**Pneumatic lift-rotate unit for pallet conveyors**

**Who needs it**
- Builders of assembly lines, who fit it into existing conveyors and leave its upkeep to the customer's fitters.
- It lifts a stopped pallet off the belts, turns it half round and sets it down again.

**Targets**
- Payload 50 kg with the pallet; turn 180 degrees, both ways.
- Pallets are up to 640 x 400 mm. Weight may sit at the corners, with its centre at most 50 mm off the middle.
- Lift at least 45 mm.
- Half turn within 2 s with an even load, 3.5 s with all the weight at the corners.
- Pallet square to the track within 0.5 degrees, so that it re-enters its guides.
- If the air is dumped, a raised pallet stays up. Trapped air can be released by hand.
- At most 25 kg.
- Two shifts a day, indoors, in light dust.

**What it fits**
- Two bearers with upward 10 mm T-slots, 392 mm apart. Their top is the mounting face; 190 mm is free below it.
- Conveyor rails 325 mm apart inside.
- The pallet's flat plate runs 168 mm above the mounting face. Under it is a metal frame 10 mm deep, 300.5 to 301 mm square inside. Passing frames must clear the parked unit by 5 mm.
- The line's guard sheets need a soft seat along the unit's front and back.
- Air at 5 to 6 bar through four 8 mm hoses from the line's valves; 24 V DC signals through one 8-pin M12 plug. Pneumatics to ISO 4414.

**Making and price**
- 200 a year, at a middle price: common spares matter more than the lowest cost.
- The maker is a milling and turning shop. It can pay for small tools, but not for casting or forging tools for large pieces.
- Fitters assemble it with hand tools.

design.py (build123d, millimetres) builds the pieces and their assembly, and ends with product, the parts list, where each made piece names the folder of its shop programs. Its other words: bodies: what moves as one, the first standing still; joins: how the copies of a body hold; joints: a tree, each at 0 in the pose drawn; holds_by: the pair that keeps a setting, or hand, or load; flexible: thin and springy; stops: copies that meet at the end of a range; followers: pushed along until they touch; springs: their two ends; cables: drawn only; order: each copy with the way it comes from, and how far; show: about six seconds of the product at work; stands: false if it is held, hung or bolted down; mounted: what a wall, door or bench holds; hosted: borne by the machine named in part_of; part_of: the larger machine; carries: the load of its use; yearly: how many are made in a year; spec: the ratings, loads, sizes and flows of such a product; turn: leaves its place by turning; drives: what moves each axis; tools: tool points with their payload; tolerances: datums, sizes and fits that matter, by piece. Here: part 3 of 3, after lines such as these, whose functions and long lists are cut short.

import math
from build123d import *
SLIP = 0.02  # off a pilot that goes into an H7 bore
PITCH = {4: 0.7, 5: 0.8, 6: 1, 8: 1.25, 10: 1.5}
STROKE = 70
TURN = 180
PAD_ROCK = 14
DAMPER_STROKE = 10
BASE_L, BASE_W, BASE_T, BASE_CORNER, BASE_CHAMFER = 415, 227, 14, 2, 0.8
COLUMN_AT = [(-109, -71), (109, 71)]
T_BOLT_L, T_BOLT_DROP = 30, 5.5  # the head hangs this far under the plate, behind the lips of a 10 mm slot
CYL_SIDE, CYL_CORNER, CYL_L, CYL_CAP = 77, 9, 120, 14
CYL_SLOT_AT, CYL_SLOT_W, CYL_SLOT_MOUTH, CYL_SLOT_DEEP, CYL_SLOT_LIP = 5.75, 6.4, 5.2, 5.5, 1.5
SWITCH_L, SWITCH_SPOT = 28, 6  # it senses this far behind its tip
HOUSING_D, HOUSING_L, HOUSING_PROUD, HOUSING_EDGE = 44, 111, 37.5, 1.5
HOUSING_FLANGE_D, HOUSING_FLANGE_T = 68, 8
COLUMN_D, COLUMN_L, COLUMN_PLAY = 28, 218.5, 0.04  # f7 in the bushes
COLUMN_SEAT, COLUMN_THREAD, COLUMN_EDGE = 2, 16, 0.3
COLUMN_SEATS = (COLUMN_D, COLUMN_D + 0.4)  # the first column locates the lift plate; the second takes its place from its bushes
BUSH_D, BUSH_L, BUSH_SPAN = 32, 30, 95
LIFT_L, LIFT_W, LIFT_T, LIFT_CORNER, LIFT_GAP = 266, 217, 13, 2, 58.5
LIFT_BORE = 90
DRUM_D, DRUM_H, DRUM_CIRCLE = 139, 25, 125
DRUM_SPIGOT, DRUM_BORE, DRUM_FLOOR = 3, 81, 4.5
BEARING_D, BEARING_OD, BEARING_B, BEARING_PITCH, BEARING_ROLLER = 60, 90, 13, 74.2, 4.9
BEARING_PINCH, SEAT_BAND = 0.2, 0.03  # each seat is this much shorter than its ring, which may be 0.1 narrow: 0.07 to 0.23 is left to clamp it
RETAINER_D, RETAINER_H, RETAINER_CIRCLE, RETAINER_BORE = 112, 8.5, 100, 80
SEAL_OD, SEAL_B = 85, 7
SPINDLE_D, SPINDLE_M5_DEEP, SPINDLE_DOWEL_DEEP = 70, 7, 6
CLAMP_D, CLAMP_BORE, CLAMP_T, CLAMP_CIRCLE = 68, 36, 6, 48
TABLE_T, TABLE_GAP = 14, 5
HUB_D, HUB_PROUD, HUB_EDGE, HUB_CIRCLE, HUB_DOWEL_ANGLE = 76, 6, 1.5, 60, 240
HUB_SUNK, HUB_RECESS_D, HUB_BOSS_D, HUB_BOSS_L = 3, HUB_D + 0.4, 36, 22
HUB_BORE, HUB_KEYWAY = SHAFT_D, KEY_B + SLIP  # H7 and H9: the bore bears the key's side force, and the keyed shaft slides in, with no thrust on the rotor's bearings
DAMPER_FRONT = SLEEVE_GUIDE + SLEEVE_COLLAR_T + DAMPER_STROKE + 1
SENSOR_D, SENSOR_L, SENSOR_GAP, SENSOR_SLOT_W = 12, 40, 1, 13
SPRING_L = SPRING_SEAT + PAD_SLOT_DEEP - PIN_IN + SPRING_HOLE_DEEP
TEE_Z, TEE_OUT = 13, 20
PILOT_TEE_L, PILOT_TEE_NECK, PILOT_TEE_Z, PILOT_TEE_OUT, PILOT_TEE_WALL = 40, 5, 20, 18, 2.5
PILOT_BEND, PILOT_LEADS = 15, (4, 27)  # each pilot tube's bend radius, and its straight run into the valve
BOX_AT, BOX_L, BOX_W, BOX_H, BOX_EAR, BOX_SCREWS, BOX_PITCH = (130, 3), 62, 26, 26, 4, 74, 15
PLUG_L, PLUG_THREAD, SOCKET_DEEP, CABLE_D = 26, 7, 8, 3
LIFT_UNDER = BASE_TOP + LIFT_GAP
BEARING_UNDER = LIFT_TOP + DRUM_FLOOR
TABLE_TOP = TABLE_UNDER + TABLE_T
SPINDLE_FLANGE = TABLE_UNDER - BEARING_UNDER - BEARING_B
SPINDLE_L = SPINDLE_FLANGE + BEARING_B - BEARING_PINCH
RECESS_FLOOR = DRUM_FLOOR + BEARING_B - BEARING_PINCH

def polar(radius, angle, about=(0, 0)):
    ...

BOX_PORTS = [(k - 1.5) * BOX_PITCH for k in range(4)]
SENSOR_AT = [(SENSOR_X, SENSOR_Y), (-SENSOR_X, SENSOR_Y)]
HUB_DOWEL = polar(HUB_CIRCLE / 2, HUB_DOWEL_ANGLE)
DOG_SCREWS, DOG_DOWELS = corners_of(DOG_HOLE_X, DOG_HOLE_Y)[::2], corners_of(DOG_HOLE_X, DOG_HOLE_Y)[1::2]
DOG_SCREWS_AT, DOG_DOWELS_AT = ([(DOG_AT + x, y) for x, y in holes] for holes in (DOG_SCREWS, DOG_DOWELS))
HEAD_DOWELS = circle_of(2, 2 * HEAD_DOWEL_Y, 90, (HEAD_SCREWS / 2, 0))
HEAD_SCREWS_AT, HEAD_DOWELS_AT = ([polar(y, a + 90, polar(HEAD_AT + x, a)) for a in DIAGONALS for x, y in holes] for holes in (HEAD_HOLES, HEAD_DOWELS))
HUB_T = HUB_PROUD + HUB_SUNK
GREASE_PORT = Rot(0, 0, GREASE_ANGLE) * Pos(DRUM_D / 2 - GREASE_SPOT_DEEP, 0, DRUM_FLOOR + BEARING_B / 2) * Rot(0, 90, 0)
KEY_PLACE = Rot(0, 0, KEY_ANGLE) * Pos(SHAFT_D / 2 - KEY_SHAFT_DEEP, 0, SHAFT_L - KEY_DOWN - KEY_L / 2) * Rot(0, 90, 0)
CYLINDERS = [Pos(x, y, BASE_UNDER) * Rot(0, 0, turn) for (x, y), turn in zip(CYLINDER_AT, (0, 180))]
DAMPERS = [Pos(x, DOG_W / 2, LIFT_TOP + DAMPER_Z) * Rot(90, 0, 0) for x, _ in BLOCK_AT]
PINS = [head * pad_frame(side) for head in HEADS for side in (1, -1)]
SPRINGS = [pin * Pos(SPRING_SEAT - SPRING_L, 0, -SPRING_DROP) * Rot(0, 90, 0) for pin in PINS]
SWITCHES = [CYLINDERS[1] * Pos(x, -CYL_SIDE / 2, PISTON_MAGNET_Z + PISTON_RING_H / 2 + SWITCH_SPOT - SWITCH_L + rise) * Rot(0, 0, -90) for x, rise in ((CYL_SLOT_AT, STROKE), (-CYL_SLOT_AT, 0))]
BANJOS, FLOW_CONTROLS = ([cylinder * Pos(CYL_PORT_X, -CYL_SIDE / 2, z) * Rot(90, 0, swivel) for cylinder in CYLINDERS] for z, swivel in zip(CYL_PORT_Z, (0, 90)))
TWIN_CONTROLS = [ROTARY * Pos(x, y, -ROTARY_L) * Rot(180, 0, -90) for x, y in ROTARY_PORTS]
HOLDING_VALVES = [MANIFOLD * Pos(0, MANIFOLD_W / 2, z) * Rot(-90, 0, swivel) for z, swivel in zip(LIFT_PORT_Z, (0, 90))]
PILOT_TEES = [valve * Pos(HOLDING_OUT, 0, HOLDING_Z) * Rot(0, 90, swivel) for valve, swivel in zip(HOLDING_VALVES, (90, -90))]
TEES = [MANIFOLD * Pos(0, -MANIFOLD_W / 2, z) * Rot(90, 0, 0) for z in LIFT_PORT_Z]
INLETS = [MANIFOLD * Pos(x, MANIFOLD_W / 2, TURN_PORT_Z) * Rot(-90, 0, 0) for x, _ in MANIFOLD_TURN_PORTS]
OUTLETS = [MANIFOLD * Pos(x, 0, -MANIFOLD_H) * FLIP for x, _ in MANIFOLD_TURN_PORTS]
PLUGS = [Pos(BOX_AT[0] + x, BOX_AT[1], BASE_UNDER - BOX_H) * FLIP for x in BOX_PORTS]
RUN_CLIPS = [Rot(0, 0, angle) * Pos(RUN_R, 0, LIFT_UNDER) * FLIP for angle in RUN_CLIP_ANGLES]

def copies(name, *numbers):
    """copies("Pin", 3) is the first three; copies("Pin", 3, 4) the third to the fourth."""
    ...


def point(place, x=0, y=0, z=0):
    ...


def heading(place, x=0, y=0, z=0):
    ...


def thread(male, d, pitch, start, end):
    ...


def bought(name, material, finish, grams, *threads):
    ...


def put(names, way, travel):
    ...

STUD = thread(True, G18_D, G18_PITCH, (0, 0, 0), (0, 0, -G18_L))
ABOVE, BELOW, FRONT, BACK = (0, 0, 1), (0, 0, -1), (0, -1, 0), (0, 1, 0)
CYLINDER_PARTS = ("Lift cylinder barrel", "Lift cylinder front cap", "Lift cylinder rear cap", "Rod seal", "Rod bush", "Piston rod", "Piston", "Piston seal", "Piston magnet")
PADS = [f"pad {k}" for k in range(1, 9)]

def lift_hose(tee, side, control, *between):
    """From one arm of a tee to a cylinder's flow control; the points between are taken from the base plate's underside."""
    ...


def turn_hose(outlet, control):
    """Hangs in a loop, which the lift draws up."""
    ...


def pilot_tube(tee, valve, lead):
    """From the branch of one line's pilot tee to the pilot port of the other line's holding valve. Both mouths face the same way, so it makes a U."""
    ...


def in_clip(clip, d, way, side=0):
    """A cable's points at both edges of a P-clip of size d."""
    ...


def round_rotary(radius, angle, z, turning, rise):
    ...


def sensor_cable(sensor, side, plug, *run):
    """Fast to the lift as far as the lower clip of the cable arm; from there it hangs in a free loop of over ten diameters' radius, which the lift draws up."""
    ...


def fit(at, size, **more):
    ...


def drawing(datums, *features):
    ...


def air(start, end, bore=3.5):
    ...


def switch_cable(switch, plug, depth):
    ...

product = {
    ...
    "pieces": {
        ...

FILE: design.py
        "Banjo fitting": bought("push-in banjo fitting G1/8, 6 mm tube, swivelling, 10 bar", "brass", "nickel", 22, STUD),
        "Tee fitting": bought("push-in branch tee G1/8, 6 mm tube, swivelling, 10 bar", "brass", "nickel", 20, STUD),
        "Inlet fitting": bought("push-in pneumatic fitting G1/8, 8 mm tube, straight, 10 bar", "brass", "nickel", 17, STUD),
        "Outlet fitting": bought("push-in pneumatic fitting G1/8, 6 mm tube, straight, 10 bar", "brass", "nickel", 14, STUD),
        "Lift position switch": bought("magnetic cylinder position sensor for T-slot with clamping screw, PNP, 24 V 10 mA", "PA6", "black plastic", 6,
                                       thread(False, 3, 0.5, (0, 0, SWITCH_L - 4), (-CYL_SLOT_DEEP, 0, SWITCH_L - 4))),
        "Turn position sensor": bought("inductive proximity sensor M12 x 1, flush, 2 mm, PNP, 24 V 10 mA, IEC 60947-5-2", "brass", "nickel", 22, thread(True, SENSOR_D, 1, (0, 0, 0), (0, 0, 4 - SENSOR_L))),
        "Sensor nut": bought("lock nut M12 x 1, 17 across flats", "brass", "nickel", 4, thread(False, SENSOR_D, 1, (0, 0, 0), (0, 0, 4))),
        "Sensor distributor": bought("passive sensor distributor, 4 sockets M8 3-pin, connector M12 A 8-pin, 24 V 2 A", "PBT-GF30", "black plastic", 70,
                                     *[thread(False, 8, 1, (x, 0, -BOX_H), (x, 0, SOCKET_DEEP - BOX_H)) for x in BOX_PORTS]),
        "Sensor plug": bought("circular cable plug M8 A, 3 pins, straight, moulded on, 60 V, 3 A", "TPU", "black plastic", 6, thread(True, 8, 1, (0, 0, 0), (0, 0, -PLUG_THREAD))),
        "T-bolt": {**bought("T-bolt M8 x 30 for 10 mm slot, 8.8", "steel", "zinc steel", 16, thread(True, 8, PITCH[8], (0, 0, 4), (0, 0, T_BOLT_L))), "hosted": True},
        "Flange nut": bought("flange nut M8, class 8, 19 mm flange, zinc plated", "steel", "zinc steel", 9, thread(False, 8, PITCH[8], (0, 0, 0), (0, 0, 8))),
        "Column end screw": bought("shoulder screw 10 x 16, M8, ISO 7379, 12.9", "steel", "zinc steel", 25, thread(True, 8, PITCH[8], (0, 0, 0), (0, 0, -13))),
        "Column screw": bought("low head socket cap screw M8 x 16, DIN 7984, 010.9", "steel", "zinc steel", 10, thread(True, 8, PITCH[8], (0, 0, 0), (0, 0, -16))),
        "Shaft key": bought("parallel key DIN6885 A 6 x 6 x 25, steel C45", "steel C45", "bright steel", 6.7),
        **{name: {"bought": size, "finish": "zinc steel"} for size, names in {
            "ISO4762 M4x10": ("Bracket screw", "Arm screw", "Cable clip screw"),
            "ISO4762 M4x12": ("Retainer screw", "Clamp ring screw", "Distributor screw"),
            "ISO4762 M5x16": ("Housing screw", "Flange screw", "Dog screw"),
            "ISO4762 M5x20": ("Hub screw",),
            "ISO4762 M5x30": ("Drum screw", "Block screw"),
            "ISO4762 M6x60": ("Manifold screw", "Rotary cylinder screw"),
            "ISO4762 M8x16": ("Cylinder screw",),
            "ISO4762 M8x20": ("Head screw",),
            "ISO4026 M3x5": ("Switch screw",),  # comes fitted in its switch
            "ISO7380 M5x10": ("Clip screw",),
            "ISO4035 M10": ("Rod nut",),
            "ISO7089 M10": ("Column end washer",)}.items() for name in names},
        **{name: {"bought": size} for size, names in {
            "ISO2338 5x12": ("Block dowel", "Head dowel"), "ISO2338 5x20": ("Hub dowel", "Dog dowel"), "ISO2338 6x24": ("Pad pin",)}.items() for name in names},
    },

    "bodies": {
        "base": ["Base plate-1"],
        "lift": ["Lift plate-1", "Rotary cylinder body-1", "Rotary cylinder cap-1", "Bearing drum-1", "Main bearing outer ring-1", "Bearing retainer-1", "Spindle seal-1", "Grease nipple-1", "Cable arm-1",
                 *[copy for name in ("Piston rod", "Piston", "Piston seal", "Piston magnet", "Push rod", "Rod nut", "Rod head", "Rod flange", "Guide column", "Column screw", "Column end screw", "Column end washer", "Rotor bearing",
                                     "Damper block", "Block dowel", "Damper body", "Stop sleeve", "Damper nut", "Turn position sensor", "Sensor nut", "Sensor bracket",
                                     "Arm screw", "Arm clip", "Cable clip", "Twin flow control") for copy in copies(name, 2)],
                 *copies("Flange screw", 4), *copies("Rotary cylinder screw", 4), *copies("Rotary cap screw", 4), *copies("Drum screw", 6), *copies("Retainer screw", 8), *copies("Block screw", 4),
                 *copies("Bracket screw", 4), *copies("Cable clip screw", 4)],
        "table": ["Turntable-1", "Hub-1", "Hub dowel-1", "Spindle-1", "Clamp ring-1", "Main bearing inner ring-1", "Vane rotor-1", "Vane seal-1", "Shaft key-1", "Stop dog-1",
                  *copies("Clamp ring screw", 8), *copies("Hub screw", 6), *copies("Dog dowel", 2), *copies("Dog screw", 2), *copies("Centring head", 4),
                  *copies("Head dowel", 8), *copies("Head screw", 8), *copies("Pad pin", 8), *copies("Pad spring", 8)],
        **{f"plunger {k}": [f"Damper plunger-{k}"] for k in (1, 2)},
        **{f"sleeve pin {k}": [f"Sleeve pin-{k}"] for k in (1, 2)},
        **{name: [copy] for name, copy in zip(PADS, copies("Pad", 8))},
    },
    # The edge strips have no join: their clips, screwed down, squeeze them onto the base plate.
    "joins": [
        *[[f"{name}-{k}", f"Guide housing-{(k + 1) // 2}", how] for name, how in (("Guide bush", "press"), ("Wiper", "snap")) for k in range(1, 5)],
        ["Spindle seal-1", "Bearing retainer-1", "press"], ["Hub dowel-1", "Spindle-1", "press"], ["Shaft key-1", "Vane rotor-1", "press"],
        *[[dowel, "Lift plate-1", "press"] for dowel in copies("Block dowel", 2)],
        *[[dowel, "Turntable-1", "press"] for dowel in copies("Head dowel", 8) + copies("Dog dowel", 2)],
        *[[f"Pad pin-{k}", f"Centring head-{(k + 1) // 2}", "press"] for k in range(1, 9)],
        *[[f"Pilot tee-{k}", f"Holding valve-{k}", "snap"] for k in (1, 2)],  # the port's collet latches in the stem's groove
    ],
    "joints": [
        {"name": "lift", "type": "slide", "on": "base", "moves": "lift", "at": [0, 0, LIFT_UNDER], "axis": [0, 0, 1], "range": [0, STROKE]},
        {"name": "turn", "type": "hinge", "on": "lift", "moves": "table", "at": [0, 0, BEARING_UNDER + BEARING_B / 2], "axis": [0, 0, -1], "range": [0, TURN]},
        *[{"name": f"{name} {k}", "type": "slide", "on": "lift", "moves": f"{body} {k}", "at": point(place, z=z), "axis": list(FRONT), "range": span}
          for name, body, z in (("adapter", "sleeve pin", 0), ("damper", "plunger", -DAMPER_FRONT))
          for k, place, span in zip((1, 2), DAMPERS, ([0, DAMPER_STROKE], [-DAMPER_STROKE, 0]))],
        *[{"name": name, "type": "hinge", "on": "table", "moves": name, "at": point(pin), "axis": heading(pin, y=1), "range": [0, PAD_ROCK], "holds_by": "load"} for name, pin in zip(PADS, PINS)],
    ],
    "stops": [{"joint": "lift", "at": 0, "between": ["Piston-1", "Lift cylinder rear cap-1"]}, {"joint": "lift", "at": STROKE, "between": ["Piston-1", "Lift cylinder front cap-1"]},
              {"joint": "turn", "at": 0, "between": ["Stop dog-1", "Stop sleeve-1"]}, {"joint": "turn", "at": TURN, "between": ["Stop dog-1", "Stop sleeve-2"]}],
    "followers": [*[{"joint": f"adapter {k}", "between": [f"Sleeve pin-{k}", "Stop dog-1"], "toward": 1} for k in (1, 2)],
                  *[{"joint": f"damper {k}", "between": [f"Damper plunger-{k}", f"Sleeve pin-{k}"], "toward": 1} for k in (1, 2)]],
    "springs": [{"copy": copy, "from": ["table", point(place)], "to": [name, point(place, z=SPRING_L)]} for copy, name, place in zip(copies("Pad spring", 8), PADS, SPRINGS)],
    # The turn is throttled to its load: 1.65 s up to 2 kg m2, 2.0 s at 3, 2.6 s at 5, 3.7 s at 10 and 4.65 s at 15.9 kg m2.
    # Set at 6 bar, the table then arrives with 15 J at most; the drive adds up to 2.8 J over the stroke, and a damper takes 20 J.
    "drives": [{"joint": "lift", "by": ["Lift cylinder barrel-1", "Piston-1"], "rated": 2800, "peak": 3360, "speed": 70, "brake": False},
               {"joint": "turn", "by": ["Rotary cylinder body-1", "Vane rotor-1"], "rated": 17, "peak": 20, "speed": 109, "brake": False}],
    "tools": [{"on": "Hub-1", "at": [0, 0, TABLE_TOP + HUB_PROUD], "payload_kg": 50}],
    "carries": [{"on": copies("Centring head", 4), "newtons": 490}],
    # Air, 5 to 6 bar, from the line's two detented 5/2 valves through four 8 mm hoses; the line's stop circuit dumps it.
    #   lower: pilot tee 1, holding valve 1, tee 1, banjo fittings (rod ends); a 4 mm tube from pilot tee 1 opens holding valve 2.
    #   raise: pilot tee 2, holding valve 2, tee 2, flow controls (rear ends); a 4 mm tube from pilot tee 2 opens holding valve 1.
    #   return: inlet 1, outlet 1, twin flow control 1.             turn: inlet 2, outlet 2, twin flow control 2.
    # The pilots branch off ahead of the holding valves, so they vent with the line: when the air goes both valves shut, and the lift stays where it is, with both sides full.
    # Their needles throttle the exhaust of both cylinders together, so that these always see one pressure and push alike.
    # The supply needles at the rear ends and on the rotary cylinder limit the speed of a start with empty chambers.
    # 24 V DC, 40 mA, from the line's controller through the distributor's M12 connector; four PNP signals go back through it.
    #   socket 1: turn sensor at 180.   socket 2: turn sensor at 0.   socket 3: lift switch, top.   socket 4: lift switch, bottom.
    "cables": [
        lift_hose(TEES[0], -1, BANJOS[0], ((-43, 39, -10), (-0.2, -1, 0))),
        lift_hose(TEES[0], 1, BANJOS[1], ((43, 34, -12), FRONT), ((43, 2, -9), FRONT)),
        lift_hose(TEES[1], -1, FLOW_CONTROLS[0], ((-43, 36, -38), (-0.2, -1, -0.1)), ((-68, 15, -48), (-1, 0, -0.5))),
        lift_hose(TEES[1], 1, FLOW_CONTROLS[1], ((42, 38, -50), (0, -0.7, -0.7)), ((43, 6, -70), (0.2, -1, -0.1)), ((68, -19, -69), (1, -0.2, 0))),
        *[turn_hose(outlet, control) for outlet, control in zip(OUTLETS, TWIN_CONTROLS)],
        *[pilot_tube(tee, valve, lead) for tee, valve, lead in zip(PILOT_TEES, HOLDING_VALVES[::-1], PILOT_LEADS)],
        sensor_cable(SENSOR_AT[0], 1, PLUGS[1], round_rotary(76, 17, -39, 1, 0), round_rotary(76, 32, -40, 1, -0.1)),
        sensor_cable(SENSOR_AT[1], -1, PLUGS[0], round_rotary(77, 163, -39, -1, 0), round_rotary(75, 154, -26, 0, 1), round_rotary(74, 153, -14, -0.2, 1),
                     *[place for clip in RUN_CLIPS for place in in_clip(clip, CABLE_D, 1)], round_rotary(71, 64, -18, -1, -1)),
        switch_cable(SWITCHES[0], PLUGS[2], 84), switch_cable(SWITCHES[1], PLUGS[3], 146),
    ],
    # Medium thread lock goes on the push rods' lower studs, the stop sleeves, and every screw of the lift stage and the turntable.
    # The screws of retainer and clamp ring are drawn up crosswise to 1.5 N m, the column screws to 20 N m.
    # The sensor cables are clipped with the lift stage; hoses and plugs go in last. Then, with both pistons at the top, the rods are
    # turned until both heads bear, and locked; at the bottom the longer stroke runs out in its flange's play.
    # The damper nuts lock the end angles, each sensor is set to switch 0.5 before the dog meets its sleeve, and the needles set the speeds.
    "order": [
        {"put": ["Base plate-1"]},
        *[step for k in (1, 2) for step in (
            {"group": f"guide {k}", "steps": [{"put": [f"Guide housing-{k}"]}, put(f"Guide bush-{2 * k - 1}", ABOVE, 40), put(f"Guide bush-{2 * k}", BELOW, 45),
                                              put(f"Wiper-{2 * k - 1}", ABOVE, 10), put(f"Wiper-{2 * k}", BELOW, 15)]},
            put(f"@guide {k}", BELOW, 60))],
        put(copies("Housing screw", 8), BELOW, 70),
        *[step for k in (1, 2) for step in (
            {"group": f"cylinder {k}", "steps": [{"put": [f"{name}-{k}" for name in CYLINDER_PARTS]},
                                                 *([put(copies("Lift position switch", 2), BELOW, CYL_L), put(copies("Switch screw", 2), BACK, 10)] if k == 2 else []),
                                                 put([f"Banjo fitting-{k}", f"Flow control-{k}"], heading(CYLINDERS[k - 1], y=-1), 15),
                                                 put(f"Push rod-{k}", ABOVE, 20)]},
            put(f"@cylinder {k}", BELOW, 90))],
        put(copies("Cylinder screw", 8), ABOVE, 25),
        put(copies("Rod nut", 2), ABOVE, 25),
        put(copies("Rod flange", 2), ABOVE, 20),
        put(copies("Rod head", 2), ABOVE, 25),
        {"group": "main bearing", "steps": [
            {"put": ["Bearing drum-1"]}, put(["Main bearing outer ring-1", "Main bearing inner ring-1"], ABOVE, 30),
            put("Bearing retainer-1", ABOVE, 15), put(copies("Retainer screw", 8), ABOVE, 20), put("Spindle seal-1", ABOVE, 12),
            put("Spindle-1", ABOVE, 30), put("Clamp ring-1", BELOW, 15), put(copies("Clamp ring screw", 8), BELOW, 20), put("Hub dowel-1", ABOVE, 12),
            put("Grease nipple-1", heading(GREASE_PORT, z=1), 10)]},
        *[{"group": f"sensor {k}", "steps": [{"put": [f"Sensor bracket-{k}"]}, put(f"Turn position sensor-{k}", BELOW, 25), put(f"Sensor nut-{k}", BELOW, 35)]} for k in (1, 2)],
        {"group": "lift stage", "steps": [
            {"put": ["Lift plate-1"]}, put(copies("Block dowel", 2), ABOVE, 15), put("@main bearing", ABOVE, 15), put(copies("Drum screw", 6), ABOVE, 40),
            put("@sensor 1", BELOW, 25), put("@sensor 2", BELOW, 25), put(copies("Bracket screw", 4), BELOW, 15),
            put("Cable arm-1", BELOW, 10), put(copies("Arm screw", 2), BELOW, 15),
            put(copies("Arm clip", 2), FRONT, 10), put(copies("Cable clip screw", 2), FRONT, 15), put(copies("Cable clip", 2), BELOW, 10), put(copies("Cable clip screw", 3, 4), BELOW, 15),
            put("Guide column-1", BELOW, 10), put("Column screw-1", ABOVE, 25)]},
        put("@lift stage", ABOVE, 230),
        put("Guide column-2", BELOW, 140),
        put("Column screw-2", ABOVE, 25),
        put(copies("Flange screw", 4), ABOVE, 25),
        *[step for k in (1, 2) for step in (
            {"group": f"column end {k}", "steps": [{"put": [f"Column end screw-{k}"]}, put(f"Column end washer-{k}", ABOVE, 35)]}, put(f"@column end {k}", BELOW, 20),
            {"group": f"end stop {k}", "steps": [{"put": [f"Damper block-{k}"]}, put([f"Damper body-{k}", f"Damper plunger-{k}"], BACK, 50),
                                                 put(f"Damper nut-{k}", FRONT, 40), put([f"Stop sleeve-{k}", f"Sleeve pin-{k}"], FRONT, 30)]}, put(f"@end stop {k}", ABOVE, 35))],
        put(copies("Block screw", 4), ABOVE, 40),
        *[{"group": f"head {k}", "steps": [{"put": [f"Centring head-{k}"]}, *[step for n, side in ((2 * k - 1, 1), (2 * k, -1)) for step in (
            put(f"Pad spring-{n}", heading(PINS[n - 1], 1), 25), put(f"Pad-{n}", heading(PINS[n - 1], 1), 25), put(f"Pad pin-{n}", heading(PINS[n - 1], y=side), 45))]]} for k in range(1, 5)],
        {"group": "turntable", "steps": [
            {"put": ["Turntable-1"]}, put(copies("Head dowel", 8), ABOVE, 15), put(copies("Dog dowel", 2), BELOW, 15), put("Stop dog-1", BELOW, 15), put(copies("Dog screw", 2), ABOVE, 25),
            *[put(f"@head {k}", ABOVE, 12) for k in range(1, 5)], put(copies("Head screw", 8), ABOVE, 35)]},
        put("@turntable", ABOVE, 55),
        put("Hub-1", ABOVE, 40),
        put(copies("Hub screw", 6), ABOVE, 30),
        {"group": "rotary drive", "steps": [
            {"put": ["Rotary cylinder body-1", "Rotary cylinder cap-1", "Vane rotor-1", "Vane seal-1", *copies("Rotor bearing", 2), *copies("Rotary cap screw", 4)]},
            put("Shaft key-1", heading(KEY_PLACE, z=1), 10), put(copies("Twin flow control", 2), BELOW, 15)]},
        put("@rotary drive", BELOW, 150),
        put(copies("Rotary cylinder screw", 4), BELOW, 100),
        {"group": "manifold", "steps": [{"put": ["Air manifold-1"]}, put(copies("Inlet fitting", 2), BACK, 12), put(copies("Holding valve", 2), BACK, 12),
                                        put(copies("Tee fitting", 2), FRONT, 12), put(copies("Outlet fitting", 2), BELOW, 12),
                                        *[put(f"Pilot tee-{k}", heading(tee, z=1), 15) for k, tee in enumerate(PILOT_TEES, 1)]]},
        put("@manifold", BELOW, 30),
        put(copies("Manifold screw", 2), BELOW, 70),
        put("Sensor distributor-1", BELOW, 30),
        put(copies("Distributor screw", 2), BELOW, 30),
        put(copies("Sensor plug", 4), BELOW, 15),
        put("Edge strip-1", BACK, 25), put("Edge strip-2", FRONT, 25),
        put(copies("Strip clip", 4), ABOVE, 15),
        put(copies("Clip screw", 4), ABOVE, 15),
        put(copies("Service prop", 2), ABOVE, 20),
        put(copies("T-bolt", 4), BELOW, 35),
        put(copies("Flange nut", 4), ABOVE, 15),
    ],
    "show": [{"move": {"lift": STROKE / 2}, "seconds": 0.5, "steady": True},
             {"move": {"lift": STROKE, **{name: PAD_ROCK for name in PADS}}, "seconds": 0.6},
             {"move": {"turn": TURN}, "seconds": 1.8},
             {"move": {"lift": 0, **{name: 0 for name in PADS}}, "seconds": 1},
             {"move": {"lift": STROKE, **{name: PAD_ROCK for name in PADS}}, "seconds": 1},
             {"move": {"turn": 0}, "seconds": 1.8},
             {"move": {"lift": 0, **{name: 0 for name in PADS}}, "seconds": 1}],
    "stands": False,
    "mounted": ["Base plate-1", *copies("T-bolt", 4)],
    "part_of": "pallet conveyor",
    "tolerances": {
        "Base plate": drawing([(0, 100, -BASE_T), (*COLUMN_AT[0], -BASE_T / 2)], *[fit((*at, -BASE_T / 2), "H7", d=HOUSING_D, position=0.04) for at in COLUMN_AT]),
        "Guide housing": drawing([(HOUSING_FLANGE_D / 2 - 3, 0, 0), ((HOUSING_D - SLIP) / 2, 0, BASE_T / 2)],
                                 fit(((HOUSING_D - SLIP) / 2, 0, BASE_T / 2), "h7"), fit((BUSH_D / 2, 0, 0), "H7", position=0.02, ra=1.6)),
        "Guide column": drawing([(COLUMN_D / 3, 0, 0), ((COLUMN_D - COLUMN_PLAY) / 2, 0, -COLUMN_L / 2)], fit(((COLUMN_D - COLUMN_PLAY) / 2, 0, -COLUMN_L / 2), "js7", position=0.02, ra=0.4)),
        "Lift plate": drawing([(0, 100, 0), (LIFT_BORE / 2, 0, LIFT_T / 2)], fit((LIFT_BORE / 2, 0, LIFT_T / 2), "H7"),
                              *[fit((*at, COLUMN_SEAT / 2), size, d=d, position=0.1) for at, d, size in zip(COLUMN_AT, COLUMN_SEATS, ("H7", "H10"))]),
        "Bearing drum": drawing([(BEARING_OD / 2 - 2, 0, DRUM_FLOOR), (BEARING_OD / 2, 0, DRUM_FLOOR + BEARING_B / 2)],
                                fit((BEARING_OD / 2, 0, DRUM_FLOOR + BEARING_B / 2), "H7", ra=0.8), {"at": [RETAINER_CIRCLE / 2, 0, RECESS_FLOOR], "place": SEAT_BAND},
                                fit(((LIFT_BORE - SLIP) / 2, 0, -1), "h7", position=0.05), fit((RETAINER_D / 2, 0, DRUM_H - 3), "H8")),
        "Bearing retainer": drawing([(RETAINER_CIRCLE / 2, 0, 0), ((RETAINER_D - 0.1) / 2, 0, RETAINER_H / 2)],
                                    fit(((RETAINER_D - 0.1) / 2, 0, RETAINER_H / 2), "h8"), fit((SEAL_OD / 2, 0, RETAINER_H / 2), "H8", position=0.05)),
        "Spindle": drawing([(BEARING_D / 2 + 2, 0, -SPINDLE_FLANGE), ((BEARING_D - SLIP / 2) / 2, 0, -SPINDLE_L + 5)],
                           fit(((BEARING_D - SLIP / 2) / 2, 0, -SPINDLE_L + 5), "js6", ra=0.8), {"at": [*polar(CLAMP_CIRCLE / 2, 22.5), -SPINDLE_L], "place": SEAT_BAND},
                           fit((HUB_BOSS_D / 2, 0, -5), "H7", position=0.03), fit((SPINDLE_D / 2, 0, -5), "h9", ra=0.8), {"at": [*HUB_DOWEL, -3], "position": 0.1}),
        "Hub": drawing([(HUB_CIRCLE / 2, 0, 0), ((HUB_BOSS_D - SLIP) / 2, 0, -HUB_BOSS_L / 2)],
                       fit(((HUB_BOSS_D - SLIP) / 2, 0, -HUB_BOSS_L / 2), "js6"), fit((HUB_BORE / 2, 0, 0), "H7", position=0.02), {"at": [*HUB_DOWEL, HUB_T / 2], "position": 0.1}),
        "Turntable": drawing([(0, CLAMP_CIRCLE / 2, 0), (HUB_BOSS_D / 2, 0, TABLE_T / 2)], fit((HUB_BOSS_D / 2, 0, TABLE_T / 2), "H7"),
                             *[{"at": [*at, TABLE_T / 2], "position": 0.1} for at in DOG_DOWELS_AT + HEAD_DOWELS_AT + [HUB_DOWEL]]),
        "Centring head": drawing([(-10, 0, 0), (*HEAD_DOWELS[0], 3)], fit((*HEAD_DOWELS[0], 3), "H7")),
        "Stop dog": drawing([(0, 0, 0), (*DOG_DOWELS[0], -3)], fit((*DOG_DOWELS[0], -3), "H9"))},
    "spec": {"grams": 20000, "volts": 24, "size": [BASE_L, None, None],
             "loads": [{"joint": "turn", "newton_metres": 20}, {"in": "Lift cylinder barrel-1", "bar": 6}, {"in": "Rotary cylinder body-1", "bar": 6}],
             # The air runs on through hoses and flow controls to the cylinders; these are the paths through the manifold and to the pilot tubes
             "flows": [*[air(point(inlet, z=PILOT_TEE_L - 4), point(tee, TEE_OUT - 4, 0, TEE_Z)) for inlet, tee in zip(PILOT_TEES, TEES)],
                       *[air(point(tee, z=PILOT_TEE_L - 4), point(tee, PILOT_TEE_OUT - 4, 0, PILOT_TEE_Z), bore=2) for tee in PILOT_TEES],
                       *[air(point(inlet, z=10), point(outlet, z=10)) for inlet, outlet in zip(INLETS, OUTLETS)]]},
}
